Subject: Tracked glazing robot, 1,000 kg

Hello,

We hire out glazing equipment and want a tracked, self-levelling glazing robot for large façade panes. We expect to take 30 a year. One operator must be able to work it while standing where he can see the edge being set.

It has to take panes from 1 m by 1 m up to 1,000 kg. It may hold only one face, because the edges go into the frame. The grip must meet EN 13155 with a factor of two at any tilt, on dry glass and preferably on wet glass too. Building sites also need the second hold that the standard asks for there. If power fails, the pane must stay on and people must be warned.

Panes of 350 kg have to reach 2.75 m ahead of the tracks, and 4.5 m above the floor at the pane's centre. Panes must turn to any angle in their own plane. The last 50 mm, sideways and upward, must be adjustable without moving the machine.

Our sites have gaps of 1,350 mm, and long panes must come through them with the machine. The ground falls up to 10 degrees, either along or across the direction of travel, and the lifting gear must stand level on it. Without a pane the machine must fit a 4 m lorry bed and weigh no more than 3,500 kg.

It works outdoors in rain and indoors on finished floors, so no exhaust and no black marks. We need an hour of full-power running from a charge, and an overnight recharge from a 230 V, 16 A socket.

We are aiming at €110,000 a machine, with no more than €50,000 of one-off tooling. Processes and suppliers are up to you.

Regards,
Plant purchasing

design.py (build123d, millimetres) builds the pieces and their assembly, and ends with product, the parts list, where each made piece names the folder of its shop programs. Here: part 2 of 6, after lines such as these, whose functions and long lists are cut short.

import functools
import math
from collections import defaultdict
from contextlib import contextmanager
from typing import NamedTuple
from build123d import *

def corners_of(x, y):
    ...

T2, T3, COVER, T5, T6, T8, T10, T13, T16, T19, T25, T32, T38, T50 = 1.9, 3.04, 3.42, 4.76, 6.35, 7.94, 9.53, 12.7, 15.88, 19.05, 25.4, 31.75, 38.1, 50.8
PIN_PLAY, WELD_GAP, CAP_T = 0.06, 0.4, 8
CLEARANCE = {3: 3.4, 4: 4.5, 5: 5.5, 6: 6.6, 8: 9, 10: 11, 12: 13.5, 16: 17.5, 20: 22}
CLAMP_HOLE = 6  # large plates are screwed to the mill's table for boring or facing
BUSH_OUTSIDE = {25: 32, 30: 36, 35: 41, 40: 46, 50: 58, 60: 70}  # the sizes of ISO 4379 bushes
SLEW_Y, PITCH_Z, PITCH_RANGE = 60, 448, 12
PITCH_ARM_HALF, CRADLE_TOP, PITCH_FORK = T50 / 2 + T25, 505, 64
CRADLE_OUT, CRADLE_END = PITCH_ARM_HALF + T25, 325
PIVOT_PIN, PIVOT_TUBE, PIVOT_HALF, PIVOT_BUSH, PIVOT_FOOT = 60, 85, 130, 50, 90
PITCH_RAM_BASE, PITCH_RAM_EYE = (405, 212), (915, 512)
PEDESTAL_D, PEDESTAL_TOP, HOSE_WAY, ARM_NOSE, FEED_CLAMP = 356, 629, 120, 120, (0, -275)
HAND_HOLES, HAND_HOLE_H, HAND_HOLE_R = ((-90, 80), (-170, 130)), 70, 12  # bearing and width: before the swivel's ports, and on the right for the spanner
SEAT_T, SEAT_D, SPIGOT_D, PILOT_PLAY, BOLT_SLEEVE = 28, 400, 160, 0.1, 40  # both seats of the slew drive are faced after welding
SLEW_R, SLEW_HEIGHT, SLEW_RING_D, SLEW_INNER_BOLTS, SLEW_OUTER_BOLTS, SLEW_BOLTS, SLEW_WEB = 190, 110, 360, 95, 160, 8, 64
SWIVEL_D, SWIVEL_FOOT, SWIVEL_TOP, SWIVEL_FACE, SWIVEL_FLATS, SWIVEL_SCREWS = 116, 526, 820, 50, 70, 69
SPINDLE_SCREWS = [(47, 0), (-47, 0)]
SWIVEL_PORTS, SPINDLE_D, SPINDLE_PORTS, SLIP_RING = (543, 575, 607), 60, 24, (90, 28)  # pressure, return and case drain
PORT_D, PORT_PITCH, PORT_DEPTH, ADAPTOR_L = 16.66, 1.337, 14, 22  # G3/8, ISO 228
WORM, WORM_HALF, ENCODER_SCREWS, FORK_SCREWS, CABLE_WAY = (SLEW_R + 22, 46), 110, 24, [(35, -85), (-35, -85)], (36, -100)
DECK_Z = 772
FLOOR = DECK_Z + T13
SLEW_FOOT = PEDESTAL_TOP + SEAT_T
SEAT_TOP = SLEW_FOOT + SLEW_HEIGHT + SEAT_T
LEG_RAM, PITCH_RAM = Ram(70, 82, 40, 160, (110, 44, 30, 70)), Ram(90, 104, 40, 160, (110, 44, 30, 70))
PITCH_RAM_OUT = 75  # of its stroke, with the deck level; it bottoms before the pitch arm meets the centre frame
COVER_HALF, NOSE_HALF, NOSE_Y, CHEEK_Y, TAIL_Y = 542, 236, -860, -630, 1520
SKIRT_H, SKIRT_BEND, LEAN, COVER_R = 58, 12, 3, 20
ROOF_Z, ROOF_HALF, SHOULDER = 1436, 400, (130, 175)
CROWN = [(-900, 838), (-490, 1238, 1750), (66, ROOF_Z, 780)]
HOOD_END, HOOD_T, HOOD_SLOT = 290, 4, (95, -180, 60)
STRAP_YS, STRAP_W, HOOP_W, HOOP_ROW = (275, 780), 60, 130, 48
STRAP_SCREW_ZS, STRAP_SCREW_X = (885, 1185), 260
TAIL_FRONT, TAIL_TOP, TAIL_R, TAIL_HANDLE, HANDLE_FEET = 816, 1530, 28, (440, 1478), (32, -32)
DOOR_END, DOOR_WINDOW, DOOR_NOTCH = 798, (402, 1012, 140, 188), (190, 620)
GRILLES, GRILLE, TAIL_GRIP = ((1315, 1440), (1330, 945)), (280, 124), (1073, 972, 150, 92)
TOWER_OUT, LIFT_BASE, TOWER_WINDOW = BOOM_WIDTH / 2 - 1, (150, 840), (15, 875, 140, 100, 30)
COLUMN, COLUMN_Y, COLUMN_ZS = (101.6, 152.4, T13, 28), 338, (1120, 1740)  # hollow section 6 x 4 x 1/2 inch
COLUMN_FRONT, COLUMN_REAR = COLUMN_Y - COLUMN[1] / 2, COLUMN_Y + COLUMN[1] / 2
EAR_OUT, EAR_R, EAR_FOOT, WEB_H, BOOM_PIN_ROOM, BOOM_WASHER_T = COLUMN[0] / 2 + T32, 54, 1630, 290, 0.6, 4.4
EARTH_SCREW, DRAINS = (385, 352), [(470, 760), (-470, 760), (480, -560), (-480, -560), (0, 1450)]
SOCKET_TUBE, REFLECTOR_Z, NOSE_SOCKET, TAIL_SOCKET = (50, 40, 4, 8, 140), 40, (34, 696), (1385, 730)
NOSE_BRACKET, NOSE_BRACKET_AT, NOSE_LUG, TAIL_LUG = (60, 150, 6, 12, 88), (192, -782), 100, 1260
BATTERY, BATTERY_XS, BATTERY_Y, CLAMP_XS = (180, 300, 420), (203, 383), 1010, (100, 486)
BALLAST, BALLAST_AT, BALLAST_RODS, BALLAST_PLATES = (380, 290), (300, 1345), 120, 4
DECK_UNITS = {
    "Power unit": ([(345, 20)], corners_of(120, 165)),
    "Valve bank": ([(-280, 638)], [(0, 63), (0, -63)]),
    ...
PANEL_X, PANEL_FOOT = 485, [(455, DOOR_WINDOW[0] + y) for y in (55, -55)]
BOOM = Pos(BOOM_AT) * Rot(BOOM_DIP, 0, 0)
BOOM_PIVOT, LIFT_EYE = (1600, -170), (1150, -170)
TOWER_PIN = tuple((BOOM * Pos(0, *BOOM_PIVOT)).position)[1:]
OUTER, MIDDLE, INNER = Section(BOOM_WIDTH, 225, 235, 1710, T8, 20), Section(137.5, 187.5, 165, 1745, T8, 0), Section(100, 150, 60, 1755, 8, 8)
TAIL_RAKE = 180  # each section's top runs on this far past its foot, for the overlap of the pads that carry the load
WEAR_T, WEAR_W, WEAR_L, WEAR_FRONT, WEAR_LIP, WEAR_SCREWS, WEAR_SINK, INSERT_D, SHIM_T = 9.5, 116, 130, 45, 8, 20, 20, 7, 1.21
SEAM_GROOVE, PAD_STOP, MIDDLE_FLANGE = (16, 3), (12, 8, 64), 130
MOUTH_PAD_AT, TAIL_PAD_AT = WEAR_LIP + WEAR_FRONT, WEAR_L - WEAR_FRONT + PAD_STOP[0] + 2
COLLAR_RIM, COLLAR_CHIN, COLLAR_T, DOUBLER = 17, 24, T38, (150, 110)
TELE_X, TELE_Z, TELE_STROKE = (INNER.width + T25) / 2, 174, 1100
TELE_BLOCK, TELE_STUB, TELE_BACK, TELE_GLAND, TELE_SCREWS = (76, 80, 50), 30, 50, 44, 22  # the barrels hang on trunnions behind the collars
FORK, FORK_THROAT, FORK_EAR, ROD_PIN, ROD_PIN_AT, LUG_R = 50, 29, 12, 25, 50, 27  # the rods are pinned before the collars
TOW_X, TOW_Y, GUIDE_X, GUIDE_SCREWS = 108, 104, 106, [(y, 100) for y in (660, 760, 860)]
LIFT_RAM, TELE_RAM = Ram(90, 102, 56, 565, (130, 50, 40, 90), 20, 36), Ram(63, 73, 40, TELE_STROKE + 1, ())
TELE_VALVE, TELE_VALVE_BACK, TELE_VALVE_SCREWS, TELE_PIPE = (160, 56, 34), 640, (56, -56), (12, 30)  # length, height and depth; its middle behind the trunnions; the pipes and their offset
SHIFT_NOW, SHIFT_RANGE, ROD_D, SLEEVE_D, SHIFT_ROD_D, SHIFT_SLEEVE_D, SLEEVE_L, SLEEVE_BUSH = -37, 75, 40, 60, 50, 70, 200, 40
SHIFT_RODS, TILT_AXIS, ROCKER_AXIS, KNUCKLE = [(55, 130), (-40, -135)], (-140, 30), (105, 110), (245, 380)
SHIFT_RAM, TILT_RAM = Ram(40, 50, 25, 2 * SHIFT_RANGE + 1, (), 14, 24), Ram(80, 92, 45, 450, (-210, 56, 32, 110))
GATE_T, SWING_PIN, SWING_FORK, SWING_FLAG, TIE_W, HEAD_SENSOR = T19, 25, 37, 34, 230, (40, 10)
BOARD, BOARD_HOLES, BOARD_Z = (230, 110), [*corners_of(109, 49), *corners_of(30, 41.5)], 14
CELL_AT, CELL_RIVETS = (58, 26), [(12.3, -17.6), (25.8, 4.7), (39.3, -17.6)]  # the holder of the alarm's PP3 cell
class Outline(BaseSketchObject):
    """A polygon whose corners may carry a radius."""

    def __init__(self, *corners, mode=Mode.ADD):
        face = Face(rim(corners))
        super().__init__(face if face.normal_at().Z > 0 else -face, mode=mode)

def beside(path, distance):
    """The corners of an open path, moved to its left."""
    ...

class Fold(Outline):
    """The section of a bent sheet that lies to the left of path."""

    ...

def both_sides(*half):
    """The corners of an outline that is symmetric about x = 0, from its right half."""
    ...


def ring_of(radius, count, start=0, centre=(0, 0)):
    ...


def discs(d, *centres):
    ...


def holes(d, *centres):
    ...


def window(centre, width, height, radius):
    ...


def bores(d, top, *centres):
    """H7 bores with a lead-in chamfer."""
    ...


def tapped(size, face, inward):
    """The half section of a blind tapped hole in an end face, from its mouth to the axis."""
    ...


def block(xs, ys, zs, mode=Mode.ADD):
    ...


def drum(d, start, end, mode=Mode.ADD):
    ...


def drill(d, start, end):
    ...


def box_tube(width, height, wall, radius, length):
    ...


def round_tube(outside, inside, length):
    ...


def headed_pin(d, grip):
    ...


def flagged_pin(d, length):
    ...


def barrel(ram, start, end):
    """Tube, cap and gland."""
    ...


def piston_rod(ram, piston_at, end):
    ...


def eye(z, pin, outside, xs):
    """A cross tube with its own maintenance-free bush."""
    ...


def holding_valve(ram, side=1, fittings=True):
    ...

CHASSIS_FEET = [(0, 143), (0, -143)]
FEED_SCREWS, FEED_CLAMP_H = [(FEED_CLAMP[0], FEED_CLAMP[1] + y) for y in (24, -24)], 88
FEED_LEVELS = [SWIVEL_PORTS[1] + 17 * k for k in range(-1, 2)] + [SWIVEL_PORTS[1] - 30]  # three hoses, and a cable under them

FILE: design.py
def make_feed_clamp():
    with BuildPart() as clamp:
        with BuildSketch():
            RectangleRounded(44, 72, 4)
            holes(CLEARANCE[6], *[(0, y - FEED_CLAMP[1]) for _, y in FEED_SCREWS])
        extrude(amount=FEED_CLAMP_H)
        for z, d in zip(FEED_LEVELS, (13, 13, 13, 8)):
            drill(d + 0.2, (-22, 0, z - CRADLE_TOP - T16), (22, 0, z - CRADLE_TOP - T16))
    return clamp.part


DRUM_H, DRUM_MID = PEDESTAL_TOP - CRADLE_TOP - T16, (PEDESTAL_D - T10) / 2
DRUM_GAP = math.degrees(math.asin(CRADLE_OUT / (PEDESTAL_D / 2 - T10)))


def make_pedestal_drum():
    """Rolled from plate. It is open at the back, where its ends meet the arms."""
    with BuildPart() as wall:
        with BuildSketch(Plane.XZ.rotated((0, 0, 90 + DRUM_GAP))):
            with Locations((DRUM_MID, DRUM_H / 2)):
                Rectangle(T10, DRUM_H)
        revolve(axis=Axis.Z, revolution_arc=360 - 2 * DRUM_GAP)
        for bearing, width in HAND_HOLES:
            half = width / 2 / DRUM_MID
            for reach in (DRUM_MID - 25, DRUM_MID + 10):
                with BuildSketch(Plane.YZ.rotated((0, 0, bearing)).offset(reach)):
                    with Locations((0, DRUM_H / 2)):
                        RectangleRounded(2 * reach * math.tan(half), HAND_HOLE_H, HAND_HOLE_R / math.cos(half))
            loft(mode=Mode.SUBTRACT)
    return wall.part


FLANGE_CLAMPS, SEAT_CLAMPS = ring_of(HOSE_WAY / 2 + 9, 4, 22.5), ring_of(SEAT_D / 2 - 9, 4, 45)


def make_pedestal_flange():
    """Its spigot centres the slew drive."""
    with BuildPart() as flange:
        with BuildSketch():
            Circle(SLEW_R)
            holes(16, *ring_of(SLEW_INNER_BOLTS, SLEW_BOLTS))
        extrude(amount=SEAT_T)
        drum(SPIGOT_D - PILOT_PLAY, (0, 0, SEAT_T), (0, 0, T32))
        chamfer(flange.edges().sort_by(Axis.Z)[-1], 1)
        drill(HOSE_WAY, (0, 0, 0), (0, 0, T32))
        with Locations(*FLANGE_CLAMPS):
            Hole(CLAMP_HOLE / 2)
    return flange.part


def make_pivot_tube():  # sets the pitch bushes far enough apart for the boom's moment abeam
    return guide_sleeve(PIVOT_PIN, PIVOT_TUBE, 2 * PIVOT_HALF - 1, PIVOT_BUSH)


def make_pivot_pin():
    return headed_pin(PIVOT_PIN, 2 * (PIVOT_HALF + T25))


def make_pitch_base_pin():
    return headed_pin(35, 2 * PITCH_FORK)


def make_pitch_rod_pin():
    return flagged_pin(35, 2 * PITCH_ARM_HALF)


PITCH_RAM_LENGTH = math.dist(PITCH_RAM_BASE, PITCH_RAM_EYE)
PITCH_PORTS = [Vector(-PITCH_RAM.valve[1] / 2 - 14, -PITCH_RAM.outside / 2 - 16, PITCH_RAM.valve[0] + z) for z in (20, 50)]  # at the valve's side, clear of the arm


def make_pitch_barrel():
    with BuildPart() as body:
        barrel(PITCH_RAM, 56, 305)
        block((-28, 28), (-28, 28), (0, 58))
        eye(0, 35, 66, (T19 + 1 - PITCH_FORK, PITCH_FORK - T19 - 1))
        holding_valve(PITCH_RAM, -1, fittings=False)
        for mouth in PITCH_PORTS:
            drum(16, mouth + (14, 0, 0), mouth)
    return body.part


def make_pitch_rod():
    with BuildPart() as rod:
        piston_rod(PITCH_RAM, 56 + PITCH_RAM.cap + PITCH_RAM_OUT, PITCH_RAM_LENGTH)
        eye(PITCH_RAM_LENGTH, 35, 64, (1.5 - T50 / 2, T50 / 2 - 1.5))
    return rod.part


ENCODER_THREADS = [[(x - WORM_HALF, WORM[0], WORM[1] + z) for x in (0, 12)] for z in (ENCODER_SCREWS, -ENCODER_SCREWS)]
SWIVEL_THREADS = [[(*p, SLEW_WEB - z) for z in (0, 16)] for p in ring_of(SWIVEL_SCREWS, 4, 45)]
MOTOR_PORTS = [[(WORM_HALF + x, WORM[0] + 44 - y, WORM[1]) for y in (0, PORT_DEPTH)] for x in (40, 80)]
SPINDLE_THREADS = [[(*p, SEAT_TOP - SLEW_FOOT - SLEW_WEB - z) for z in (0, 18)] for p in SPINDLE_SCREWS]
BODY_PORTS = [[(0, y - SWIVEL_FACE, z - SLEW_FOOT - SLEW_WEB) for y in (0, PORT_DEPTH)] for z in SWIVEL_PORTS]


def make_slew_housing():
    race, ring = SLEW_OUTER_BOLTS - 28, SLEW_RING_D / 2 + 0.1
    with BuildPart() as housing:
        with BuildSketch(Plane.XZ):
            Outline((HOSE_WAY / 2, 5), (SPIGOT_D / 2, 5), (SPIGOT_D / 2, 0), (SLEW_R, 0), (SLEW_R, SLEW_HEIGHT - 16, 4), (ring, SLEW_HEIGHT - 16), (ring, 30), (race - 0.1, 30), (race - 0.1, SLEW_WEB), (HOSE_WAY / 2, SLEW_WEB))
        revolve(axis=Axis.Z)
        drum(60, (-WORM_HALF, *WORM), (WORM_HALF, *WORM))
        drum(84, (WORM_HALF, *WORM), (WORM_HALF + 120, *WORM))  # orbital motor
        block((WORM_HALF + 20, WORM_HALF + 100), (WORM[0], MOTOR_PORTS[0][0][1]), (WORM[1] - 18, WORM[1] + 18))
        for start, end in MOTOR_PORTS:
            drill(PORT_D, start, end)
        for start, end in ENCODER_THREADS:
            drill(4, start, end)
        for start, end in SWIVEL_THREADS:
            drill(8, start, end)
        for x, y in ring_of(SLEW_INNER_BOLTS, SLEW_BOLTS):
            drill(CLEARANCE[16], (x, y, 0), (x, y, SLEW_WEB))
    return housing.part


def make_slew_ring():
    with BuildPart() as ring:
        drum(SLEW_RING_D, (0, 0, 30.1), (0, 0, SLEW_HEIGHT))
        drill(2 * (SLEW_OUTER_BOLTS - 28), (0, 0, 0), (0, 0, SLEW_HEIGHT))
        for x, y in ring_of(SLEW_OUTER_BOLTS, SLEW_BOLTS):
            drill(16, (x, y, SLEW_HEIGHT - 35), (x, y, SLEW_HEIGHT))
    return ring.part


def make_slew_encoder():  # on the free end of the worm, which turns its shaft
    with BuildPart() as encoder:
        with BuildSketch():
            Circle(30)
            holes(CLEARANCE[4], (ENCODER_SCREWS, 0), (-ENCODER_SCREWS, 0))
        extrude(amount=4)
        drum(36, (0, 0, 4), (0, 0, 48))
    return encoder.part


def make_swivel_body():
    """It hangs in the slew drive by its flange, at z = 0; its ports open on the flat at its front, and the slip ring is under it."""
    foot = SWIVEL_FOOT - SLEW_FOOT - SLEW_WEB
    with BuildPart() as body:
        with BuildSketch():
            Circle(SWIVEL_SCREWS + 10)
            holes(CLEARANCE[8], *ring_of(SWIVEL_SCREWS, 4, 45))
        extrude(amount=8)
        drum(SWIVEL_D, (0, 0, foot), (0, 0, 22))
        drum(SLIP_RING[0], (0, 0, foot - SLIP_RING[1]), (0, 0, foot))
        drill(SPINDLE_D + 0.1, (0, 0, foot - 8), (0, 0, 22))
        drill(SPINDLE_D + 10.1, (0, 0, foot - 8), (0, 0, foot + 0.1))
        block((-40, 40), (-SWIVEL_FACE, -SWIVEL_D), (foot, PEDESTAL_TOP - SLEW_FOOT - SLEW_WEB), Mode.SUBTRACT)
        for start, end in BODY_PORTS:
            drill(PORT_D, start, end)
    return body.part


def make_swivel_spindle():
    foot, seat, top = (z - SLEW_FOOT - SLEW_WEB for z in (SWIVEL_FOOT, SEAT_TOP, SWIVEL_TOP))
    with BuildPart() as spindle:
        drum(SPINDLE_D, (0, 0, foot - 7.9), (0, 0, top))
        drum(SPINDLE_D + 10, (0, 0, foot - 7.9), (0, 0, foot))  # retaining collar
        drum(104, (0, 0, 22.1), (0, 0, top))
        drum(SWIVEL_D, (0, 0, seat - 24), (0, 0, seat))  # drive flange
        for s in (1, -1):
            block((s * SWIVEL_FLATS / 2, s * SWIVEL_D), (-SWIVEL_D, SWIVEL_D), (seat, top), Mode.SUBTRACT)
        for start, end in SPINDLE_THREADS:
            drill(8, start, end)
    return spindle.part


def make_hose_adaptor():
    with BuildPart() as adaptor:
        with BuildSketch():
            RegularPolygon(11, 6, major_radius=False)
        extrude(amount=8)
        drum(PORT_D, (0, 0, 2 - PORT_DEPTH), (0, 0, ADAPTOR_L))
        Hole(4.5)
    return adaptor.part


def make_swivel_fork():  # turns the spindle with the deck: it straddles the flats, and is screwed to the drive flange
    gap, back = SWIVEL_FLATS / 2 + 0.1, FORK_SCREWS[0][1] - 16
    with BuildPart() as fork:
        with BuildSketch():
            Outline(*both_sides((gap + 25, back, 12), (gap + 25, 32, 6), (gap, 32, 6), (gap, -56, 8)))
            holes(CLEARANCE[8], *FORK_SCREWS, *SPINDLE_SCREWS)
        extrude(amount=T6)
    return fork.part


# ---------------------------------------------------------------- deck and tower

PLAN = [(0, NOSE_Y), (NOSE_HALF, NOSE_Y), (COVER_HALF, CHEEK_Y), (COVER_HALF, TAIL_Y)]
SKIRT_PATH = [*beside(PLAN, -1 - T5)[:3], (COVER_HALF + 1 + T5, TAIL_Y + T5)]


def flank(z, inset=0):
    """The point of the covers' leaning side at that height."""
    return (COVER_HALF - (z - FLOOR) * math.tan(math.radians(LEAN)) - inset / math.cos(math.radians(LEAN)), z)


EAVE_Z = (ROOF_HALF + ROOF_Z * SHOULDER[0] / SHOULDER[1] - flank(0)[0]) / (SHOULDER[0] / SHOULDER[1] - math.tan(math.radians(LEAN)))


def arch(foot, end, inset=0):
    """Half of the covers' section, from the height foot to the width end."""
    return beside([flank(foot), flank(EAVE_Z), (ROOF_HALF, ROOF_Z), (end, ROOF_Z)], inset)


DOOR_PATH, HOOP_PATH, STRAP_PATH = arch(FLOOR + 0.2, 1), arch(FLOOR + 0.45, TOWER_OUT + 0.05, COVER + 0.15), arch(DECK_Z + SKIRT_H + 2, 200, -T2)
TAIL_PATH = both_sides(flank(FLOOR + 0.2), flank(TAIL_TOP))
OUTWARD = Vector(math.cos(math.radians(LEAN)), 0, math.sin(math.radians(LEAN)))


def flank_plane(z):
    """On the left side of a cover that is drawn across the robot (x outward, y up, z forward): its x runs rearward."""
    return Plane((*flank(z), 0), x_dir=(0, 0, -1), z_dir=(OUTWARD.X, OUTWARD.Z, 0))


def strap_holes(d, *ys):
    """Through the side and the roof of a piece that is drawn across the robot."""
    for y in ys:
        for z in STRAP_SCREW_ZS:
            drill(d, flank_plane(z).from_local_coords((y, 0, 5)), flank_plane(z).from_local_coords((y, 0, -15)))
        drill(d, (STRAP_SCREW_X, ROOF_Z + 5, -y), (STRAP_SCREW_X, ROOF_Z - 15, -y))


def make_deck():
    edge = beside(PLAN, -1)
    with BuildPart() as deck:
        with BuildSketch():
            Outline(*both_sides((*edge[1], SKIRT_BEND), (*edge[2], SKIRT_BEND), edge[3]))
            holes(SEAT_D + WELD_GAP, (0, SLEW_Y))
            holes(8, *[(x + u, y + v) for middles, feet in DECK_UNITS.values() for x, y in middles for u, v in feet])
            holes(8, *[(s * x, y) for s in (1, -1) for x, y in PANEL_FOOT], EARTH_SCREW)
            holes(16, *DRAINS)
            holes(CLEARANCE[10], *[(s * x, BATTERY_Y) for s in (1, -1) for x in CLAMP_XS])
            holes(12, *[(s * BALLAST_AT[0] + x, BALLAST_AT[1]) for s in (1, -1) for x in (BALLAST_RODS, -BALLAST_RODS)])
        extrude(amount=T13)
    return deck.part


def make_slew_seat():
    """Let into the deck, and drawn face up: the recess centres the slew ring."""
    recess = (SLEW_RING_D + PILOT_PLAY) / 2
    with BuildPart() as seat:
        with BuildSketch():
            Circle(SEAT_D / 2)
            holes(HOSE_WAY, (0, 0))
            holes(CLEARANCE[16], *ring_of(SLEW_OUTER_BOLTS, SLEW_BOLTS))
            holes(8, *FORK_SCREWS)
            holes(CLAMP_HOLE, *SEAT_CLAMPS)
        extrude(amount=T32)
        with BuildSketch(Plane.XZ):
            Outline((0, SEAT_T), (recess, SEAT_T), (recess, T32 - 1), (recess + 1, T32), (0, T32))
        revolve(axis=Axis.Z, mode=Mode.SUBTRACT)
    return seat.part


def make_bolt_sleeve():  # gives the slew bolts four diameters to stretch in
    return round_tube(32, CLEARANCE[16], BOLT_SLEEVE)


def make_side_skirt():
    with BuildPart() as skirt:
        with BuildSketch():
            Fold(SKIRT_PATH, T5, SKIRT_BEND)
        extrude(amount=SKIRT_H)
    return skirt.part


def make_rear_skirt():
    with BuildPart() as skirt:
        with BuildSketch():
            Rectangle(2 * COVER_HALF + 2, SKIRT_H, align=(Align.CENTER, Align.MIN))
        extrude(amount=T5)
    return skirt.part


def make_tower_plate():  # under the covers
    """A pair of them carries the lift cylinder's base pin, and the column between two webs."""
    chord = math.sqrt((SEAT_D / 2) ** 2 - (TOWER_OUT - T19) ** 2) + 1
    notch = [(SLEW_Y - chord, FLOOR), (SLEW_Y - chord, SEAT_TOP), (SLEW_Y + chord, SEAT_TOP), (SLEW_Y + chord, FLOOR)]
    with BuildPart() as plate:
        with BuildSketch():
            Outline((-150, FLOOR), *notch, (520, FLOOR), (520, 1000), (COLUMN_REAR + 30, 1130, 200), (COLUMN_REAR + 30, ROOF_Z, 20), (STRAP_YS[0] - HOOP_W / 2 - 25, ROOF_Z, 20), (110, 1170, 300), (-150, 900))
            window(TOWER_WINDOW[:2], *TOWER_WINDOW[2:])
            holes(CLAMP_HOLE, (140, 1000), (440, 860), (330, 1300))
        extrude(amount=T19)
        bores(50, T19, LIFT_BASE)
    return plate.part


def make_tower_web():
    with BuildPart() as web:
        with BuildSketch():
            Rectangle(2 * (TOWER_OUT - T19), WEB_H, align=(Align.CENTER, Align.MIN))
        extrude(amount=T13)
    return web.part


def make_tower_column():
    """The lift cylinder's full force bends it by 19 kN m where it leaves the webs: 130 MPa, with the pull."""
    return box_tube(*COLUMN, COLUMN_ZS[1] - COLUMN_ZS[0])


def make_column_cap():  # keeps the rain out
    with BuildPart() as cap:
        with BuildSketch():
            RectangleRounded(COLUMN[0] - 8, COLUMN[1] - 8, COLUMN[3] - 4)
        extrude(amount=T5)
    return cap.part


def make_tower_ear():
    """Welded to each side of the column's head; the boom's pin turns in its bush."""
    y, z = TOWER_PIN
    with BuildPart() as ear:
        with BuildSketch():
            Outline((y - EAR_R, z), (y - EAR_R, COLUMN_ZS[1], 100), (COLUMN_Y - 40, EAR_FOOT, 35), (COLUMN_Y + 40, EAR_FOOT, 35), (COLUMN_Y + 50, COLUMN_ZS[1], 100), (y + EAR_R, z))
            discs(2 * EAR_R, TOWER_PIN)
        extrude(amount=T32)
        bores(BUSH_OUTSIDE[50], T32, TOWER_PIN)
    return ear.part


def make_boom_washer(thickness=BOOM_WASHER_T):  # a thrust washer between ear and cheek; the pair leaves the boom 1.1 of end play
    return round_tube(90, 50.4, thickness)


def make_rear_rib():
    with BuildPart() as rib:
        with BuildSketch():
            Outline((520, FLOOR), (TAIL_Y - 20, FLOOR), (TAIL_Y - 20, FLOOR + 70, 20), (520, 1000))
        extrude(amount=T19)
    return rib.part


def make_front_rib():
    with BuildPart() as rib:
        with BuildSketch():
            Outline((-150, FLOOR), (-150, 900), (-760, FLOOR + 40, 20), (-760, FLOOR))
        extrude(amount=T19)
    return rib.part


def make_cover_hoop():
    with BuildPart() as hoop:
        with BuildSketch():
            Fold(HOOP_PATH, T6, COVER_R - COVER - T6)
        extrude(amount=HOOP_W / 2, both=True)
        strap_holes(6, 0)
        for y in (HOOP_ROW, -HOOP_ROW):
            for z in STRAP_SCREW_ZS:
                drill(6, flank_plane(z).from_local_coords((y, 0, 0)), flank_plane(z).from_local_coords((y, 0, -15)))
    return hoop.part


def make_hoop_bridge():
    with BuildPart() as bridge:
        with BuildSketch():
            Rectangle(2 * TOWER_OUT, HOOP_W)
        extrude(amount=T6)
    return bridge.part


def make_corner_socket():
    with BuildPart() as socket:
        add(box_tube(*SOCKET_TUBE))
        drill(4, (0, 0, REFLECTOR_Z), (0, SOCKET_TUBE[1], REFLECTOR_Z))
    return socket.part


def make_nose_bracket():
    return box_tube(*NOSE_BRACKET)


def make_lashing_lug():
    with BuildPart() as lug:
        with BuildSketch():
            Outline(*both_sides((62, 0), (26, -48, 26)))
            holes(22, (0, -22))
        extrude(amount=T13)
    return lug.part

def make_reflector():
    with BuildPart() as reflector:
        Cylinder(23, 9, align=(Align.CENTER, Align.CENTER, Align.MIN))
        fillet(reflector.edges().sort_by(Axis.Z)[-1], 4)
        drum(4, (0, 0, 0), (0, 0, -6))
    return reflector.part


# ---------------------------------------------------------------- covers

@functools.cache
def hood_form(inset, rear=HOOD_END + 40, foot=FLOOR - 30):
    """The hood as a solid: a plan with draft, under a crown whose shoulders slope away to each side."""
    slope = math.atan2(SHOULDER[1], SHOULDER[0])
    plan = beside([*PLAN[:3], (COVER_HALF, 900)], inset / math.cos(math.radians(LEAN)) - (FLOOR - foot) * math.tan(math.radians(LEAN)))
    crown = beside([*CROWN, (1000, ROOF_Z)], -inset)
    with BuildPart() as form:
        with BuildSketch(Plane.XY.offset(foot)):
            Outline(*both_sides(*plan[1:]))
        extrude(amount=ROOF_Z + 20 - foot, taper=LEAN)
        with BuildSketch(Plane.YZ) as side:
            Outline(crown[0], *[(*p, c[2] - inset) for p, c in zip(crown[1:3], CROWN[1:])], crown[3], (1000, -900), (crown[0][0], -900))
        extrude(amount=COVER_HALF + 50, both=True, mode=Mode.INTERSECT)
        for s in (1, -1):
            extrude(Pos(s * (ROOF_HALF - inset * math.tan(slope / 2)), 0, 0) * side.sketch, amount=1700, dir=(s * SHOULDER[0], 0, -SHOULDER[1]), both=True, mode=Mode.INTERSECT)
        split(bisect_by=Plane((0, rear, ROOF_Z), z_dir=(0, -1, -0.1)))  # the tool runs on past the hood, with draft
        creases = [e for e in form.edges() if e.center().Z > foot + 1 and e.center().Y < rear - 5]
        fillet([e for e in creases if sharp(form.part, e)], COVER_R - inset)
    return form.part


def sharp(solid, edge):
    a, b = (f.normal_at(edge @ 0.5) for f in solid.faces() if any(e.is_same(edge) for e in f.edges()))
    return a.dot(b) < 0.999


def make_hood():
    half, start, corner = HOOD_SLOT
    with BuildPart() as hood:
        add(hood_form(COVER - HOOD_T))
        add(hood_form(COVER), mode=Mode.SUBTRACT)
        block((-600, 600), (NOSE_Y - 10, HOOD_END), (FLOOR + 0.2, ROOF_Z + 10), Mode.INTERSECT)
        with BuildSketch(Plane.XY.offset(ROOF_Z + 5)):
            Outline(*both_sides((half, start, corner), (half, HOOD_END + 10)))
        extrude(amount=-200, mode=Mode.SUBTRACT)
        for point, axis in strap_screws(STRAP_YS[0], 0):
            drill(8, point + axis * 5, point - axis * 10)
    return hood.part


def strap_screws(y, proud, sides=(1, -1)):
    """Where the screws of a strap bear, and which way they face."""
    flanks = [(Vector(s * flank(z)[0], y, z), Vector(s * OUTWARD.X, 0, OUTWARD.Z)) for s in sides for z in STRAP_SCREW_ZS]
    return [(p + axis * proud, axis) for p, axis in (*flanks, *((Vector(s * STRAP_SCREW_X, y, ROOF_Z), Vector(0, 0, 1)) for s in sides))]


@functools.cache
def make_left_door():
    y, z, width, height = DOOR_WINDOW
    with BuildPart() as door:
        with BuildSketch(Plane.XY.offset(-DOOR_END)):
            Fold(DOOR_PATH, COVER, COVER_R - COVER)
        extrude(amount=DOOR_END - HOOD_END - 2)
        with BuildSketch(flank_plane(z)):
            with Locations((y, 0)):
                RectangleRounded(width, height, 10)
        extrude(amount=10, both=True, mode=Mode.SUBTRACT)
        with BuildSketch(Plane((0, ROOF_Z, 0), x_dir=(1, 0, 0), z_dir=(0, 1, 0))):
            Outline((-10, 0), (DOOR_NOTCH[0], 0), (*DOOR_NOTCH, 40), (-10, DOOR_NOTCH[1]))
        extrude(amount=10, both=True, mode=Mode.SUBTRACT)
        strap_holes(8, STRAP_YS[1])
    return door.part


def make_right_door():
    return mirror(make_left_door(), Plane.XY)


def make_cover_strap():
    with BuildPart() as strap:
        with BuildSketch():
            Fold(STRAP_PATH, T2, COVER_R)
        extrude(amount=STRAP_W / 2, both=True)
        strap_holes(8, 0)
    return strap.part


TAIL_END = TAIL_Y - 1 - COVER
GRILLE_SCREWS = [(s * (GRILLE[0] / 2 - 10), 0) for s in (1, -1)]
STOP_BUTTON, SOUNDER = (0, 1380), (-150, 1380)


def make_tail_shell():
    with BuildPart() as shell:
        with BuildSketch(Plane.XY.offset(-TAIL_END)):
            Fold(TAIL_PATH, COVER, TAIL_R - COVER)
        extrude(amount=TAIL_END - TAIL_FRONT)
        for y, z in GRILLES:
            with BuildSketch(flank_plane(z)):
                with Locations((y, 0)):
                    RectangleRounded(GRILLE[0] - 44, GRILLE[1] - 30, 8)
                discs(CLEARANCE[6], *[(y + u, v) for u, v in GRILLE_SCREWS])
            extrude(amount=10, both=True, mode=Mode.SUBTRACT)
        with BuildSketch(flank_plane(TAIL_GRIP[1])):
            with Locations((TAIL_GRIP[0], 0)):
                RectangleRounded(TAIL_GRIP[2] - 12, TAIL_GRIP[3] - 12, 6)
        extrude(amount=10, both=True, mode=Mode.SUBTRACT)
        for point, axis in strap_screws(STRAP_YS[1] + HOOP_ROW, 0)[:4]:
            drill(CLEARANCE[6], drawn_across(point + axis * 5), drawn_across(point - axis * 10))
    return shell.part


def make_tail_back():
    with BuildPart() as back:
        with BuildSketch():
            Outline(*both_sides(flank(FLOOR + 0.2), (*flank(TAIL_TOP), TAIL_R)))
            holes(22.4, STOP_BUTTON, SOUNDER)
        extrude(amount=COVER)
    return back.part


def make_tail_front():
    (x0, z0), (x1, z1) = arch(FLOOR, 0, -0.5)[1:3]
    foot = (x0 + (x1 - x0) * 0.15, z0 + (z1 - z0) * 0.15)
    with BuildPart() as front:
        with BuildSketch():
            Outline(*both_sides((x1, z1, COVER_R), foot, flank(foot[1]), (*flank(TAIL_TOP), TAIL_R)))
            holes(CLEARANCE[6], *[(s * TAIL_HANDLE[0], TAIL_HANDLE[1] + z) for s in (1, -1) for z in HANDLE_FEET])
        extrude(amount=COVER)
    return front.part


def make_cover_handle():
    half = HANDLE_FEET[0]
    with BuildPart() as handle:
        with BuildSketch(Plane.XZ):
            Outline(*both_sides((half + 7, 0), (half + 7, 36, 14), (0, 36)))
            Outline(*both_sides((half - 7, 0), (half - 7, 27, 6)), mode=Mode.SUBTRACT)
        extrude(amount=8, both=True)
        for x in HANDLE_FEET:
            drill(6, (x, 0, 0), (x, 0, 12))
    return handle.part


def make_vent_grille():
    with BuildPart() as grille:
        with BuildSketch():
            RectangleRounded(*GRILLE, 6)
            with GridLocations(58, 16, 4, 6):
                SlotOverall(44, 6, mode=Mode.SUBTRACT)
            holes(CLEARANCE[6], *GRILLE_SCREWS)
        extrude(amount=T2)
    return grille.part


def make_recessed_grip():
    width, height = TAIL_GRIP[2:]
    with BuildPart() as grip:
        with BuildSketch():
            RectangleRounded(width, height, 8)
        extrude(amount=2)
        with BuildSketch():
            RectangleRounded(width - 12.2, height - 12.2, 6)
        extrude(amount=-26)
        with BuildSketch(Plane.YZ):
            Outline(*both_sides((height / 2 - 5.5, -COVER - 0.05), (height / 2 - 6.1, -COVER - 6)))  # barbs
        extrude(amount=20, both=True)
        with BuildSketch(Plane.XY.offset(2)):
            RectangleRounded(width - 16, height - 16, 5)
        extrude(amount=-26, mode=Mode.SUBTRACT)
    return grip.part


PANEL_PATH = [(PANEL_X - 55, FLOOR), (PANEL_X, FLOOR), (PANEL_X, DOOR_WINDOW[1] + 115)]
PANEL_SEATS = [DOOR_WINDOW[1] + z for z in (45, -45)]


def make_switch_panel():
    with BuildPart() as panel:
        with BuildSketch():
            Fold(PANEL_PATH, T3, 4)
        extrude(amount=90, both=True)
        for x, y in PANEL_FOOT:
            drill(CLEARANCE[8], (x, FLOOR - 1, y - DOOR_WINDOW[0]), (x, FLOOR + 5, y - DOOR_WINDOW[0]))
        for z in PANEL_SEATS:
            drill(52.4, (PANEL_X - 5, z, 0), (PANEL_X + 1, z, 0))
    return panel.part


def panel_body(bezel, proud, depth):
    """An instrument for a 52 mm panel hole."""
    drum(bezel, (0, 0, 0), (0, 0, proud))
    drum(52, (0, 0, 0), (0, 0, -depth))


def make_instrument_nut():
    return round_tube(66, 52, 10)


def make_button_nut():
    return round_tube(30, 22, 8)


def make_isolator():
    with BuildPart() as isolator:
        panel_body(66, 10, 50)
        block((-8, 8), (-30, 30), (10, 34))
    return isolator.part


def make_charging_inlet():
    with BuildPart() as inlet:
        panel_body(66, 24, 45)
        drill(46, (0, 0, 6), (0, 0, 24))
        for x, y in ring_of(12, 3, 90):
            drum(5, (x, y, 6), (x, y, 20))
    return inlet.part


def make_vacuum_gauge():
    with BuildPart() as gauge:
        panel_body(63, 8, 32)
        drill(54, (0, 0, 5), (0, 0, 8))
    return gauge.part


def make_stop_button():
    with BuildPart() as button:
        with BuildSketch(Plane.XZ):
            Outline((0, -45), (11, -45), (11, 0), (16, 0), (16, 10), (10, 10), (10, 18), (20, 18), (20, 30, 8), (0, 32))
        revolve(axis=Axis.Z)
    return button.part


def make_alarm_sounder():
    with BuildPart() as sounder:
        with BuildSketch(Plane.XZ):
            Outline((0, -40), (11, -40), (11, 0), (15, 0), (15, 16, 4), (0, 16))
        revolve(axis=Axis.Z)
    return sounder.part


# ---------------------------------------------------------------- under the covers

FOOT_T = 6


def base_flange(points, width):
    with BuildSketch() as flange:
        RectangleRounded(*(max(2 * max(p[k] for p in points) + 24, width) for k in (0, 1)), 6)
        holes(CLEARANCE[8], *points)
    extrude(flange.sketch, amount=FOOT_T)


def feet(name, width=30):
    """The base flange of a deck unit, with its screw holes."""
    base_flange(DECK_UNITS[name][1], width)


def make_ballast_plate():
    with BuildPart() as plate:
        with BuildSketch():
            RectangleRounded(*BALLAST, 25)
            holes(CLEARANCE[12], (BALLAST_RODS, 0), (-BALLAST_RODS, 0))
        extrude(amount=T50)
    return plate.part


BATTERY_POSTS = (0, 110, BATTERY[2] + 22)


def make_battery():
    with BuildPart() as battery:
        with BuildSketch():
            RectangleRounded(*BATTERY[:2], 10)
        extrude(amount=BATTERY[2])
        for s in (1, -1):
            drum(24, (0, s * BATTERY_POSTS[1], BATTERY[2]), (0, s * BATTERY_POSTS[1], BATTERY_POSTS[2]))
            for x in (-55, 55):
                drum(30, (x, s * 60, BATTERY[2]), (x, s * 60, BATTERY[2] + 12))
    return battery.part


def make_battery_frame():
    half = (CLAMP_XS[1] - CLAMP_XS[0]) / 2
    with BuildPart() as frame:
        with BuildSketch():
            RectangleRounded(2 * half + 25, BATTERY[1] + 40, 12)
            window((0, 0), BATTERY_XS[1] - BATTERY_XS[0] + BATTERY[0] + 0.8, BATTERY[1] + 0.8, 10)
            holes(CLEARANCE[10], (half, 0), (-half, 0))
        extrude(amount=T10)
    return frame.part


def make_battery_clamp():
    half = (CLAMP_XS[1] - CLAMP_XS[0]) / 2
    with BuildPart() as bar:
        with BuildSketch():
            RectangleRounded(2 * half + 30, 50, 8)
            holes(CLEARANCE[10], (half, 0), (-half, 0))
        extrude(amount=T10)
    return bar.part


def make_power_unit():
    with BuildPart() as power:
        feet("Power unit")
        with BuildSketch(Plane.XY.offset(FOOT_T)):
            RectangleRounded(280, 290, 25)  # tank, with the gear pump inside
        extrude(amount=370)
        drum(50, (-70, 60, 376), (-70, 60, 410))  # filler and breather
        drum(76, (-60, -60, 376), (-60, -60, 420))  # return filter
        block((-75, 75), (-215, -145), (40, 190))  # manifold with the relief valve
        drum(170, (0, -215, 115), (0, -490, 115))
        block((-35, 35), (-420, -340), (195, 222))  # cover over the motor's terminals
    return power.part


DECK_SLICES, CHASSIS_SLICES = ([40 * k - 20 * (sections - 1) for k in range(sections)] for sections in (2, 6))
DECK_BANK, CHASSIS_BANK = DECK_SLICES[-1] + 30, CHASSIS_SLICES[-1] + 30  # half their lengths


def valve_bank(slices, half, points):
    """Each section has two fittings on top and its actuator on the right; pressure, return and drain open in the ends."""
    with BuildPart() as bank:
        base_flange(points, 100)
        block((-50, 50), (-half, half), (FOOT_T, 120))
        for y in slices:
            drum(36, (-125, y, 60), (0, y, 60))
            for x in (-22, 22):
                drum(20, (x, y, 120), (x, y, 140))
    return bank.part


def make_valve_bank():
    return valve_bank(DECK_SLICES, DECK_BANK, DECK_UNITS["Valve bank"][1])


def make_chassis_valves():
    return valve_bank(CHASSIS_SLICES, CHASSIS_BANK, CHASSIS_FEET)


FILTER_TOP, FILTER_PORTS, FILTER_SWITCH = 190, [(-14, -16), (-14, 16)], (16, 0)


def make_vacuum_filter():
    with BuildPart() as trap:
        feet("Vacuum filter", 72)
        block((32, 36), (-25, 25), (FOOT_T, FILTER_TOP))  # stand
        block((-30, 32), (-30, 30), (FILTER_TOP - 40, FILTER_TOP))
        drum(56, (0, 0, 60), (0, 0, FILTER_TOP - 40))  # water bowl, round the element
        drum(12, (0, 0, 42), (0, 0, 60))  # drain cock
        drum(22, (*FILTER_SWITCH, FILTER_TOP), (*FILTER_SWITCH, FILTER_TOP + 35))  # vacuum switch, on the pads' side
    return trap.part


def make_vacuum_tank():
    with BuildPart() as tank:
        feet("Vacuum tank", 60)
        with BuildSketch(Plane.XY.offset(90)):
            Outline((0, -215), (72, -215, 45), (72, 215, 45), (0, 215))
        revolve(axis=Axis((0, 0, 90), (0, 1, 0)))
        for y in (-130, 130):
            block((-28, 28), (y - 10, y + 10), (FOOT_T, 30))
        block((-20, 20), (-60, 60), (155, 205))  # non-return valve at the pump's port, release valve and sensor
    return tank.part


def make_vacuum_pump():
    with BuildPart() as pump:
        feet("Vacuum pump", 70)
        block((-38, 38), (20, 80), (FOOT_T, 115))
        drum(66, (0, -78, 44), (0, 20, 44))
    return pump.part


BOX_SIZE, BOX_WALL, BOX_GLANDS = (150, 290, 70), 3, [20 * k - 80 for k in range(9)]
LID_SCREWS = corners_of(BOX_SIZE[0] / 2 - 8, BOX_SIZE[1] / 2 - 8)
GLAND_Z = 20


def make_control_box():
    width, length, height = BOX_SIZE
    with BuildPart() as box:
        feet("Control box", 60)
        with BuildSketch():
            RectangleRounded(width, length, 8)
        extrude(amount=height)
        with BuildSketch(Plane.XY.offset(FOOT_T)):
            Rectangle(width - 2 * BOX_WALL, length - 2 * BOX_WALL)
            with Locations(*LID_SCREWS):
                Rectangle(12, 12, mode=Mode.SUBTRACT)
        extrude(amount=height, mode=Mode.SUBTRACT)
        for x, y in LID_SCREWS:
            drill(4, (x, y, height - 12), (x, y, height))
        for y, x in BOARD_HOLES:
            drum(7, (x, y, FOOT_T), (x, y, BOARD_Z))
            drill(3, (x, y, BOARD_Z - 9), (x, y, BOARD_Z))
        for s in (1, -1):
            for y in BOX_GLANDS:
                drum(17, (s * width / 2, y, GLAND_Z), (s * (width / 2 + 16), y, GLAND_Z))
                drill(8.5, (s * (width / 2 - BOX_WALL), y, GLAND_Z), (s * (width / 2 + 16), y, GLAND_Z))
    return box.part


def make_control_box_lid():
    with BuildPart() as lid:
        with BuildSketch():
            RectangleRounded(*BOX_SIZE[:2], 8)
            holes(CLEARANCE[4], *LID_SCREWS)
        extrude(amount=4)
    return lid.part


def make_controller_board():
    with BuildPart() as board:
        with BuildSketch():
            Rectangle(*BOARD)
            holes(3.2, *BOARD_HOLES)
            holes(2.3, *[(CELL_AT[0] + x, CELL_AT[1] + y) for x, y in CELL_RIVETS])
        extrude(amount=1.6)
    return board.part


def make_charger():
    with BuildPart() as charger:
        feet("Charger", 120)
        block((-108, 108), (-60, 60), (FOOT_T, 70))
        for y in range(-54, 55, 12):
            block((-108, 108), (y - 1.5, y + 1.5), (70, 90))
    return charger.part


BOOT_D = 20  # rubber boots over the studs of the contactor and the main fuse


def make_main_contactor():
    with BuildPart() as contactor:
        feet("Main contactor", 56)
        drum(56, (0, 0, FOOT_T), (0, 0, 70))
        for y in (-15, 15):
            drum(BOOT_D, (0, y, 70), (0, y, 86))
    return contactor.part


def make_main_fuse():
    with BuildPart() as fuse:
        feet("Main fuse", 40)
        block((-18, 18), (-46, 46), (FOOT_T, 34))
        for y in (-31, 31):
            drum(BOOT_D, (0, y, 34), (0, y, 50))
    return fuse.part


BRANCH_STUDS = [(x, y) for x in (-26, 0) for y in (15, -15)] + [(26, 0)]


def make_branch_fuses():
    with BuildPart() as fuses:
        feet("Branch fuses", 56)
        block((-42, 42), (-26, 26), (FOOT_T, 30))
        for x, y in BRANCH_STUDS:
            drum(14, (x, y, 30), (x, y, 44))  # rubber boots over the studs
    return fuses.part


EARTH_LUG_T = 1.5


def make_earth_lug():
    with BuildPart() as lug:
        with BuildSketch():
            Outline((-8, -7, 5), (18, -7, 2), (18, 7, 2), (-8, 7, 5))
            holes(8.4, (0, 0))
        extrude(amount=EARTH_LUG_T)
        drum(6, (12, 0, 3.2), (26, 0, 3.2))
    return lug.part


def make_window_grommet():
    width, height, radius = TOWER_WINDOW[2:]
    with BuildPart() as grommet:
        for more, reach in ((16, 3), (-0.1, -T19)):
            with BuildSketch():
                RectangleRounded(width + more, height + more, radius + more / 2)
                RectangleRounded(width - 6, height - 6, radius - 3, mode=Mode.SUBTRACT)
            extrude(amount=reach)
    return grommet.part


def make_edge_trim():
    """On the edge of a door's notch, where the hoses leave."""
    edge = [(DOOR_NOTCH[0], STRAP_YS[0] + HOOP_W / 2 + 5), DOOR_NOTCH, (3, DOOR_NOTCH[1])]
    with BuildPart() as trim:
        with BuildSketch():
            Fold(beside(edge, -10), 13, 37)
        extrude(amount=COVER / 2 + 2, both=True)
        with BuildSketch():
            Fold(beside(edge, -11), 11, 40)
        extrude(amount=COVER / 2, both=True, mode=Mode.SUBTRACT)
    return trim.part


def make_radio_receiver():
    with BuildPart() as receiver:
        feet("Radio receiver", 90)
        block((-45, 45), (-60, 60), (FOOT_T, 55))
        drum(10, (20, 40, 55), (20, 40, 160))
    return receiver.part


def make_inclinometer():
    with BuildPart() as sensor:
        feet("Inclinometer", 44)
        block((-22, 22), (-28, 28), (FOOT_T, 30))
    return sensor.part


# ---------------------------------------------------------------- boom

def channel_path(section):
    half = section.width / 2
    return [(half, 0), (half, section.height / 2), (-half, section.height / 2), (-half, 0)]


def pad_seats(section, y, rake=0):
    """The middle of each wall at y (the top's lies rake further back), the way out, and the way along its pad's two screws."""
    rear = Vector(0, 1, 0)
    walls = [(Vector(0, 0, s), section.height) for s in (1, -1)] + [(Vector(s, 0, 0), section.width) for s in (1, -1)]
    return [(rear * (y + rake * (out.Z > 0)) + out * size / 2, out, out.cross(rear)) for out, size in walls]


def pad_screws(section, y, rake=0):
    return [(face + row * offset, out) for face, out, row in pad_seats(section, y, rake) for offset in (WEAR_SCREWS, -WEAR_SCREWS)]


def drawn_across(point):
    return Vector(point.X, point.Z, -point.Y)


def pad_holes(d, section, y, rake=0):
    for point, out in pad_screws(section, y, rake):
        drill(d, drawn_across(point), drawn_across(point - out * section.wall))


SIDE_VIEW = Plane((0, 0, 0), x_dir=(0, 0, -1), z_dir=(1, 0, 0))  # of a piece that is drawn across the boom


def boom_channel(flange_end):
    """Half of the outer section, drawn across it (z forward) with its flange on top. Its webs end on a slant."""
    start, seam_end, web = OUTER.mouth + WEAR_LIP, OUTER.tail + TAIL_RAKE / 2, OUTER.height / 2 - OUTER.wall - OUTER.bend
    with BuildPart() as channel:
        with BuildSketch(Plane.XY.offset(-start)):  # it ends short of its collar's face, behind the pads' lips
            Fold(channel_path(OUTER), OUTER.wall, OUTER.bend)
        extrude(amount=start - OUTER.tail - TAIL_RAKE)
        with BuildSketch(SIDE_VIEW):
            Outline((start, 0), (seam_end, 0), (flange_end, web), (flange_end, OUTER.height), (start, OUTER.height))
        extrude(amount=OUTER.width, both=True, mode=Mode.INTERSECT)
        pad_holes(CLEARANCE[6], OUTER, OUTER.mouth + MOUTH_PAD_AT)
    return channel.part


def make_outer_channel():
    return boom_channel(OUTER.tail)


def make_outer_top_channel():
    return boom_channel(OUTER.tail + TAIL_RAKE)


def make_mouth_doubler():
    with BuildPart() as doubler:
        with BuildSketch():
            Outline((0, -DOUBLER[1] / 2), (DOUBLER[0], -DOUBLER[1] / 2, 25), (DOUBLER[0], DOUBLER[1] / 2, 25), (0, DOUBLER[1] / 2))
            holes(CLEARANCE[6], *[(MOUTH_PAD_AT - COLLAR_T, y) for y in (WEAR_SCREWS, -WEAR_SCREWS)])
        extrude(amount=T5)
    return doubler.part


def middle_wall(width, lower_end, upper_end):
    """x runs along the boom."""
    start = MIDDLE.mouth + WEAR_LIP
    with BuildPart() as wall:
        with BuildSketch():
            Outline((start, -width / 2), (lower_end, -width / 2), (upper_end, width / 2), (start, width / 2))
            for d, x in ((CLEARANCE[6], MIDDLE.mouth + MOUTH_PAD_AT), (6, lower_end - TAIL_PAD_AT)):
                holes(d, (x, WEAR_SCREWS), (x, -WEAR_SCREWS))
        extrude(amount=MIDDLE.wall)
    return wall.part


def make_middle_top():
    return middle_wall(MIDDLE_FLANGE, MIDDLE.tail + TAIL_RAKE, MIDDLE.tail + TAIL_RAKE)


def make_middle_bottom():
    return middle_wall(MIDDLE_FLANGE, MIDDLE.tail, MIDDLE.tail)


def make_middle_web():
    return middle_wall(MIDDLE.height - 2 * MIDDLE.wall, MIDDLE.tail, MIDDLE.tail + TAIL_RAKE)


def make_inner_tube():
    with BuildPart() as tube:
        with BuildSketch(Plane.XY.offset(-INNER.mouth)):
            RectangleRounded(INNER.width, INNER.height, INNER.bend + INNER.wall)
            RectangleRounded(INNER.width - 2 * INNER.wall, INNER.height - 2 * INNER.wall, INNER.bend, mode=Mode.SUBTRACT)
        extrude(amount=INNER.mouth - INNER.tail - TAIL_RAKE - 1)
        split(bisect_by=Plane((0, 0, -INNER.tail - TAIL_RAKE / 2), z_dir=(0, TAIL_RAKE, INNER.height)))
        pad_holes(6, INNER, INNER.tail - TAIL_PAD_AT, TAIL_RAKE)
    return tube.part


def wear_pad():
    """As wide as the flat inside the outer section, so that it bears close to the webs. It lies on y = 0 and slides along z; its screws are at z = 0."""
    block((-WEAR_W / 2, WEAR_W / 2), (0, WEAR_T), (-WEAR_FRONT, WEAR_L - WEAR_FRONT))
    return [Plane((x, WEAR_T, 0), z_dir=(0, 1, 0)) for x in (WEAR_SCREWS, -WEAR_SCREWS)]


def make_mouth_pad():
    """Its lip is caught between the section's end and the keeper, which take the drag."""
    with BuildPart() as pad:
        seats = wear_pad()
        block((-WEAR_W / 2, WEAR_W / 2), (-WEAR_LIP, WEAR_T), (-MOUTH_PAD_AT, -WEAR_FRONT))
        with Locations(*seats):
            Hole(INSERT_D / 2)
    return pad.part


def make_tail_pad():
    """Its groove clears the root of the weld inside the section in which it runs."""
    width, depth = SEAM_GROOVE
    with BuildPart() as pad:
        with Locations(*wear_pad()):
            CounterSinkHole(CLEARANCE[6] / 2, WEAR_SINK / 2, counter_sink_angle=90)
        block((-width / 2, width / 2), (WEAR_T - depth, WEAR_T), (-WEAR_L, WEAR_L), Mode.SUBTRACT)
    return pad.part


def make_pad_shim():  # picked from 0.5 to 3 thick, to leave 0.2 of play when new and after wear
    with BuildPart() as shim:
        with BuildSketch():
            with Locations((0, WEAR_L / 2 - WEAR_FRONT)):
                RectangleRounded(WEAR_W, WEAR_L - 1, 3)
            holes(CLEARANCE[6], (WEAR_SCREWS, 0), (-WEAR_SCREWS, 0))
        extrude(amount=SHIM_T)
    return shim.part


def make_pad_stop():  # welded before and behind each tail pad
    with BuildPart() as stop:
        Box(*PAD_STOP, align=(Align.CENTER, Align.MIN, Align.CENTER))
    return stop.part


def keeper_screws(section):
    return [(s * x, z) for s in (1, -1) for x, z in ((35, -section.height / 2 - 10), ((section.width + COLLAR_RIM) / 2, 0))]


def pad_keeper(section, inner):
    """On a collar's face, over the ends of the pads that carry load: the lower one and those at the sides."""
    half, gap, top = section.width / 2 + COLLAR_RIM, inner.width / 2 + 3, WEAR_W / 2
    with BuildPart() as keeper:
        with BuildSketch():
            Outline(*both_sides((half, -section.height / 2 - COLLAR_CHIN, 42), (half, top, 6), (gap, top, 6), (gap, -inner.height / 2 - 3, inner.bend + inner.wall)))
            holes(CLEARANCE[8], *keeper_screws(section))
        extrude(amount=T10)
    return keeper.part


def make_outer_keeper():
    return pad_keeper(OUTER, MIDDLE)


def make_middle_keeper():
    return pad_keeper(MIDDLE, INNER)


ARM_MID = (TELE_BLOCK[0] + T19) / 2 + 0.5
COLLAR_TOP, COLLAR_EAR, LUG_SEAT = TELE_Z + 48, ARM_MID + T19 / 2 + 1, TELE_Z - FORK / 2 - 3


def collar_holes(section, ram_x):
    window((0, 0), section.width + WELD_GAP, section.height + WELD_GAP, section.bend + section.wall if section.bend else 4)
    window((ram_x, TELE_Z), FORK + 6, FORK + 6, 6)
    holes(8, *keeper_screws(section))
    holes(CLEARANCE[10], *[(ram_x + x, TELE_Z + z) for x, z in corners_of(ARM_MID, TELE_SCREWS)])


def make_outer_collar():
    half, high, low = OUTER.width / 2 + COLLAR_RIM, OUTER.height / 2 + COLLAR_RIM, OUTER.height / 2 + COLLAR_CHIN
    near, far = COLLAR_EAR - TELE_X, -COLLAR_EAR - TELE_X
    with BuildPart() as collar:
        with BuildSketch():
            Outline((half, -low, 42), (half, high, 42), (near, high, 6), (near, COLLAR_TOP, 14), (far, COLLAR_TOP, 14), (far, high, 30), (-half, 80, 30), (-half, -low, 42))
            collar_holes(OUTER, -TELE_X)
        extrude(amount=COLLAR_T)
    return collar.part


def make_middle_collar():
    half, low, near, far = MIDDLE.width / 2 + COLLAR_RIM, MIDDLE.height / 2 + COLLAR_CHIN, TELE_X - COLLAR_EAR, TELE_X + COLLAR_EAR
    with BuildPart() as collar:
        with BuildSketch():
            Outline((half, -low, 42), (half, 45, 10), (GUIDE_X, 62), (GUIDE_X, LUG_SEAT - 7), (far, LUG_SEAT - 7), (far, COLLAR_TOP, 14), (near, COLLAR_TOP, 14), (near, LUG_SEAT - 8, 10), (-GUIDE_X, LUG_SEAT - 8, 6), (-GUIDE_X, 62), (-half, 45, 10), (-half, -low, 42))
            collar_holes(MIDDLE, TELE_X)
        extrude(amount=COLLAR_T)
    return collar.part


SENSOR_SCREWS = [(1270, -60), (1390, -60)]


def make_boom_cheek():
    (pivot, z), lift = BOOM_PIVOT, LIFT_EYE[0]
    with BuildPart() as cheek:
        with BuildSketch():
            Outline((lift - 80, -12, 10), (lift - 80, -110, 30), (lift - 50, z - 56, 50), (lift + 50, z - 56, 60), (lift + 120, -150, 80), (pivot - 130, -150, 80), (pivot - 60, z - 65, 60), (pivot + 60, z - 65, 60), (pivot + 78, -150, 30), (pivot + 78, -12, 10))
            holes(8, *SENSOR_SCREWS)
        extrude(amount=T16)
        bores(50, T16, BOOM_PIVOT, LIFT_EYE)
    return cheek.part


def make_lift_base_pin():
    return headed_pin(50, 2 * TOWER_OUT)


BOOM_PIN_GRIP = OUTER.width + 2 * T16 + BOOM_PIN_ROOM


def make_boom_pin():
    return headed_pin(50, BOOM_PIN_GRIP)


def make_boom_sensor():
    half = (SENSOR_SCREWS[1][0] - SENSOR_SCREWS[0][0]) / 2
    with BuildPart() as sensor:
        with BuildSketch():
            RectangleRounded(2 * half + 24, 60, 8)
            holes(CLEARANCE[8], (half, 0), (-half, 0))
        extrude(amount=FOOT_T)
        drum(96, (0, 0, FOOT_T), (0, 0, 56))
    return sensor.part


LIFT_RAM_LENGTH = (Vector(0, *LIFT_BASE) - (BOOM * Pos(0, *LIFT_EYE)).position).length


LIFT_BARREL, LIFT_GLAND = (46, 675), (46, 70)  # the tube's ends; the length and tip of the conical gland. The rated load at 250 bar needs this stout a barrel


def make_lift_barrel():
    (start, end), (length, tip), rod = LIFT_BARREL, LIFT_GLAND, LIFT_RAM.rod / 2 + 0.05
    with BuildPart() as body:
        barrel(LIFT_RAM, start, end)
        with BuildSketch(Plane.XZ):
            Outline((rod, end), (LIFT_RAM.outside / 2 - 4, end), (tip / 2, end + length), (rod, end + length))
        revolve(axis=Axis.Z)
        block((-32, 32), (-32, 32), (0, start + 2))
        eye(0, 50, 84, (T19 + 1 - TOWER_OUT, TOWER_OUT - T19 - 1))
        holding_valve(LIFT_RAM)
    return body.part


def make_lift_rod():
    with BuildPart() as rod:
        piston_rod(LIFT_RAM, LIFT_BARREL[0] + LIFT_RAM.cap + 8, LIFT_RAM_LENGTH)
        eye(LIFT_RAM_LENGTH, 50, 84, (1 - OUTER.width / 2, OUTER.width / 2 - 1))
    return rod.part


TELE_BARREL = TELE_RAM.cap + TELE_RAM.piston + TELE_RAM.stroke + 40
TELE_LENGTH, FORK_HALF = TELE_BACK + COLLAR_T + ROD_PIN_AT, (T25 + 1) / 2 + FORK_EAR
SADDLE_FLANK = 50
SADDLE_THREADS = [[(s * (SADDLE_FLANK - x), 0, u - TELE_VALVE_BACK) for x in (0, 14)] for s in (1, -1) for u in TELE_VALVE_SCREWS]
FORK_THREADS = [[(s * (FORK_HALF - x), 0, TELE_LENGTH - SWING_FLAG) for x in (0, 16)] for s in (1, -1)]


def make_telescope_barrel():
    """Its trunnions lie at z = 0. It rocks on them as the boom sags, so that the pads carry the section and the gland doesn't."""
    cap = TELE_GLAND - TELE_BARREL
    with BuildPart() as body:
        with BuildSketch():
            RectangleRounded(*TELE_BLOCK[:2], 14)
        extrude(amount=TELE_BLOCK[2] / 2, both=True)
        drum(TELE_STUB - PIN_PLAY, (-ARM_MID - T19 / 2, 0, 0), (ARM_MID + T19 / 2, 0, 0))
        for start, length, width in ((-TELE_VALVE_BACK - TELE_VALVE[0] / 2, TELE_VALVE[0], 2 * SADDLE_FLANK), (cap + 4, 30, TELE_BLOCK[0])):
            with BuildSketch(Plane.XY.offset(start)):
                RectangleRounded(width, TELE_BLOCK[1], 6)
            extrude(amount=length)
        drill(TELE_RAM.outside - 2, (0, 0, cap), (0, 0, TELE_BLOCK[2]))
        barrel(TELE_RAM, cap, TELE_GLAND)
        # Steel pipes lead from the valve's saddle to the gland and to the cap
        for x in (TELE_PIPE[1], -TELE_PIPE[1]):
            drum(TELE_PIPE[0], (x, TELE_PIPE[1] + 2, cap + 34), (x, TELE_PIPE[1] + 2, -TELE_BLOCK[2] / 2))
        for start, end in SADDLE_THREADS:
            drill(8, start, end)
    return body.part


def make_telescope_valve():
    """Screwed to either flank of the saddle: two holding cartridges and a sequence cartridge in a plated block, and a banjo for each hose."""
    length, height, depth = TELE_VALVE
    with BuildPart() as valve:
        with BuildSketch():
            RectangleRounded(length, height, 4)
            holes(CLEARANCE[8], *[(u, 0) for u in TELE_VALVE_SCREWS])
        extrude(amount=depth)
        for s in (1, -1):
            with BuildSketch(Plane.YZ.offset(s * length / 2)) as hexagon:
                with Locations((0, depth / 2)):
                    RegularPolygon(12, 6, major_radius=False)
            extrude(hexagon.sketch, amount=s * 16)
            drum(13, (s * length / 2, 0, depth / 2), (s * (length / 2 + 36), 0, depth / 2))
            drum(20, (s * 28, 0, depth), (s * 28, 0, depth + 18))
            drum(22, (s * 55, height / 2, depth / 2), (s * 55, height / 2 + 22, depth / 2))
        with BuildSketch(Plane.XY.offset(depth)):
            RegularPolygon(11, 6, major_radius=False)
        extrude(amount=14)
    return valve.part


def make_telescope_rod():
    root = TELE_LENGTH - FORK
    with BuildPart() as rod:
        piston_rod(TELE_RAM, TELE_GLAND - TELE_BARREL + TELE_RAM.cap + 0.5, root)
        with BuildSketch(Plane.YZ):
            Outline(*both_sides((FORK / 2, root), (FORK / 2, TELE_LENGTH + FORK / 2, FORK / 2 - 1)))
            holes(ROD_PIN + 0.04, (0, TELE_LENGTH))
        extrude(amount=FORK_HALF, both=True)
        block((FORK_EAR - FORK_HALF, FORK_HALF - FORK_EAR), (-FORK, FORK), (TELE_LENGTH - FORK_THROAT, TELE_LENGTH + FORK), Mode.SUBTRACT)
        for start, end in FORK_THREADS:
            drill(8, start, end)
    return rod.part


def make_trunnion_arm():
    """It is slipped over its trunnion, and screwed to the back of the collar at x = 0."""
    half, nose = TELE_SCREWS + 12, TELE_BACK + 30
    with BuildPart() as arm:
        with BuildSketch():
            Outline((0, -half), (nose, -half, 28), (nose, half, 28), (0, half))
        extrude(amount=T19)
        bores(BUSH_OUTSIDE[TELE_STUB], T19, (TELE_BACK, 0))
        for y in (TELE_SCREWS, -TELE_SCREWS):
            with BuildSketch(Plane.XY.offset(T19 / 2)):
                Outline(*[(x, y + r) for r, x in ((0, 0), *tapped(10, 0, 1))])
            revolve(axis=Axis((0, y, T19 / 2), (1, 0, 0)), mode=Mode.SUBTRACT)
    return arm.part


def make_rod_pin():
    return flagged_pin(ROD_PIN, 2 * FORK_HALF)


FIRST_PIN, SECOND_PIN = [(section.mouth - ROD_PIN_AT, TELE_Z) for section in (OUTER, MIDDLE)]

def make_rod_lug():
    """It sits astride the middle collar, and stands on the section over its web."""
    (y, z), foot, seat = FIRST_PIN, MIDDLE.height / 2, LUG_SEAT - 8
    front, rear = MIDDLE.mouth - WELD_GAP / 2, MIDDLE.mouth + COLLAR_T + WELD_GAP / 2
    with BuildPart() as lug:
        with BuildSketch():
            Outline((y - LUG_R, z + LUG_R, LUG_R - 1), (front - 22, seat - 25, 15), (front, seat - 35), (front, seat), (rear, seat), (rear, foot), (rear + 24, foot), (rear + 24, seat - 8, 10), (y + LUG_R, LUG_SEAT, 8), (y + LUG_R, z + LUG_R, LUG_R - 1))
        extrude(amount=T25)
        bores(ROD_PIN, T25, FIRST_PIN)
    return lug.part


SHIFT_BOLTS = [(0, 38), (0, -38)]


def tip_cheek(*top):
    """top: its corners from over the upper sleeve to its back."""
    (ay, az), (by, bz), back = *SHIFT_RODS, MIDDLE.mouth - 17
    with BuildPart() as cheek:
        with BuildSketch():
            Outline((ay - 50, az + 50, 46), *top, (back, 50, 20), (back, -50, 10), (50, -80, 60), (by + 48, bz - 49, 44), (by - 49, bz - 49, 44), (by - 49, -50, 60), (ay - 50, 90, 100))
            holes(SHIFT_SLEEVE_D + WELD_GAP, *SHIFT_RODS)
            holes(SHIFT_RAM.outside + 1, (0, 0))
            holes(10, *SHIFT_BOLTS)
        extrude(amount=T16)
    return cheek.part


def make_tip_cheek():
    y, z = SHIFT_RODS[0]
    return tip_cheek((y + 48, z + 50, 38), (y + 48, z - 25, 30))


def make_anchor_cheek():  # its ear takes the second telescope rod
    y, z = SECOND_PIN
    with BuildPart() as cheek:
        add(tip_cheek((y - 48, SHIFT_RODS[0][1] + 50, 10), (y - 14, z + LUG_R, LUG_R - 1), (y + LUG_R, z + LUG_R, LUG_R - 1), (y + LUG_R, z - 70, 30)))
        bores(ROD_PIN, T16, SECOND_PIN)
    return cheek.part


def make_lug_boss():  # fills the rod's fork beside the anchor cheek
    with BuildPart() as ring:
        with BuildSketch():
            Circle(LUG_R - 5)
        extrude(amount=T10)
        bores(ROD_PIN, T10, (0, 0))
    return ring.part
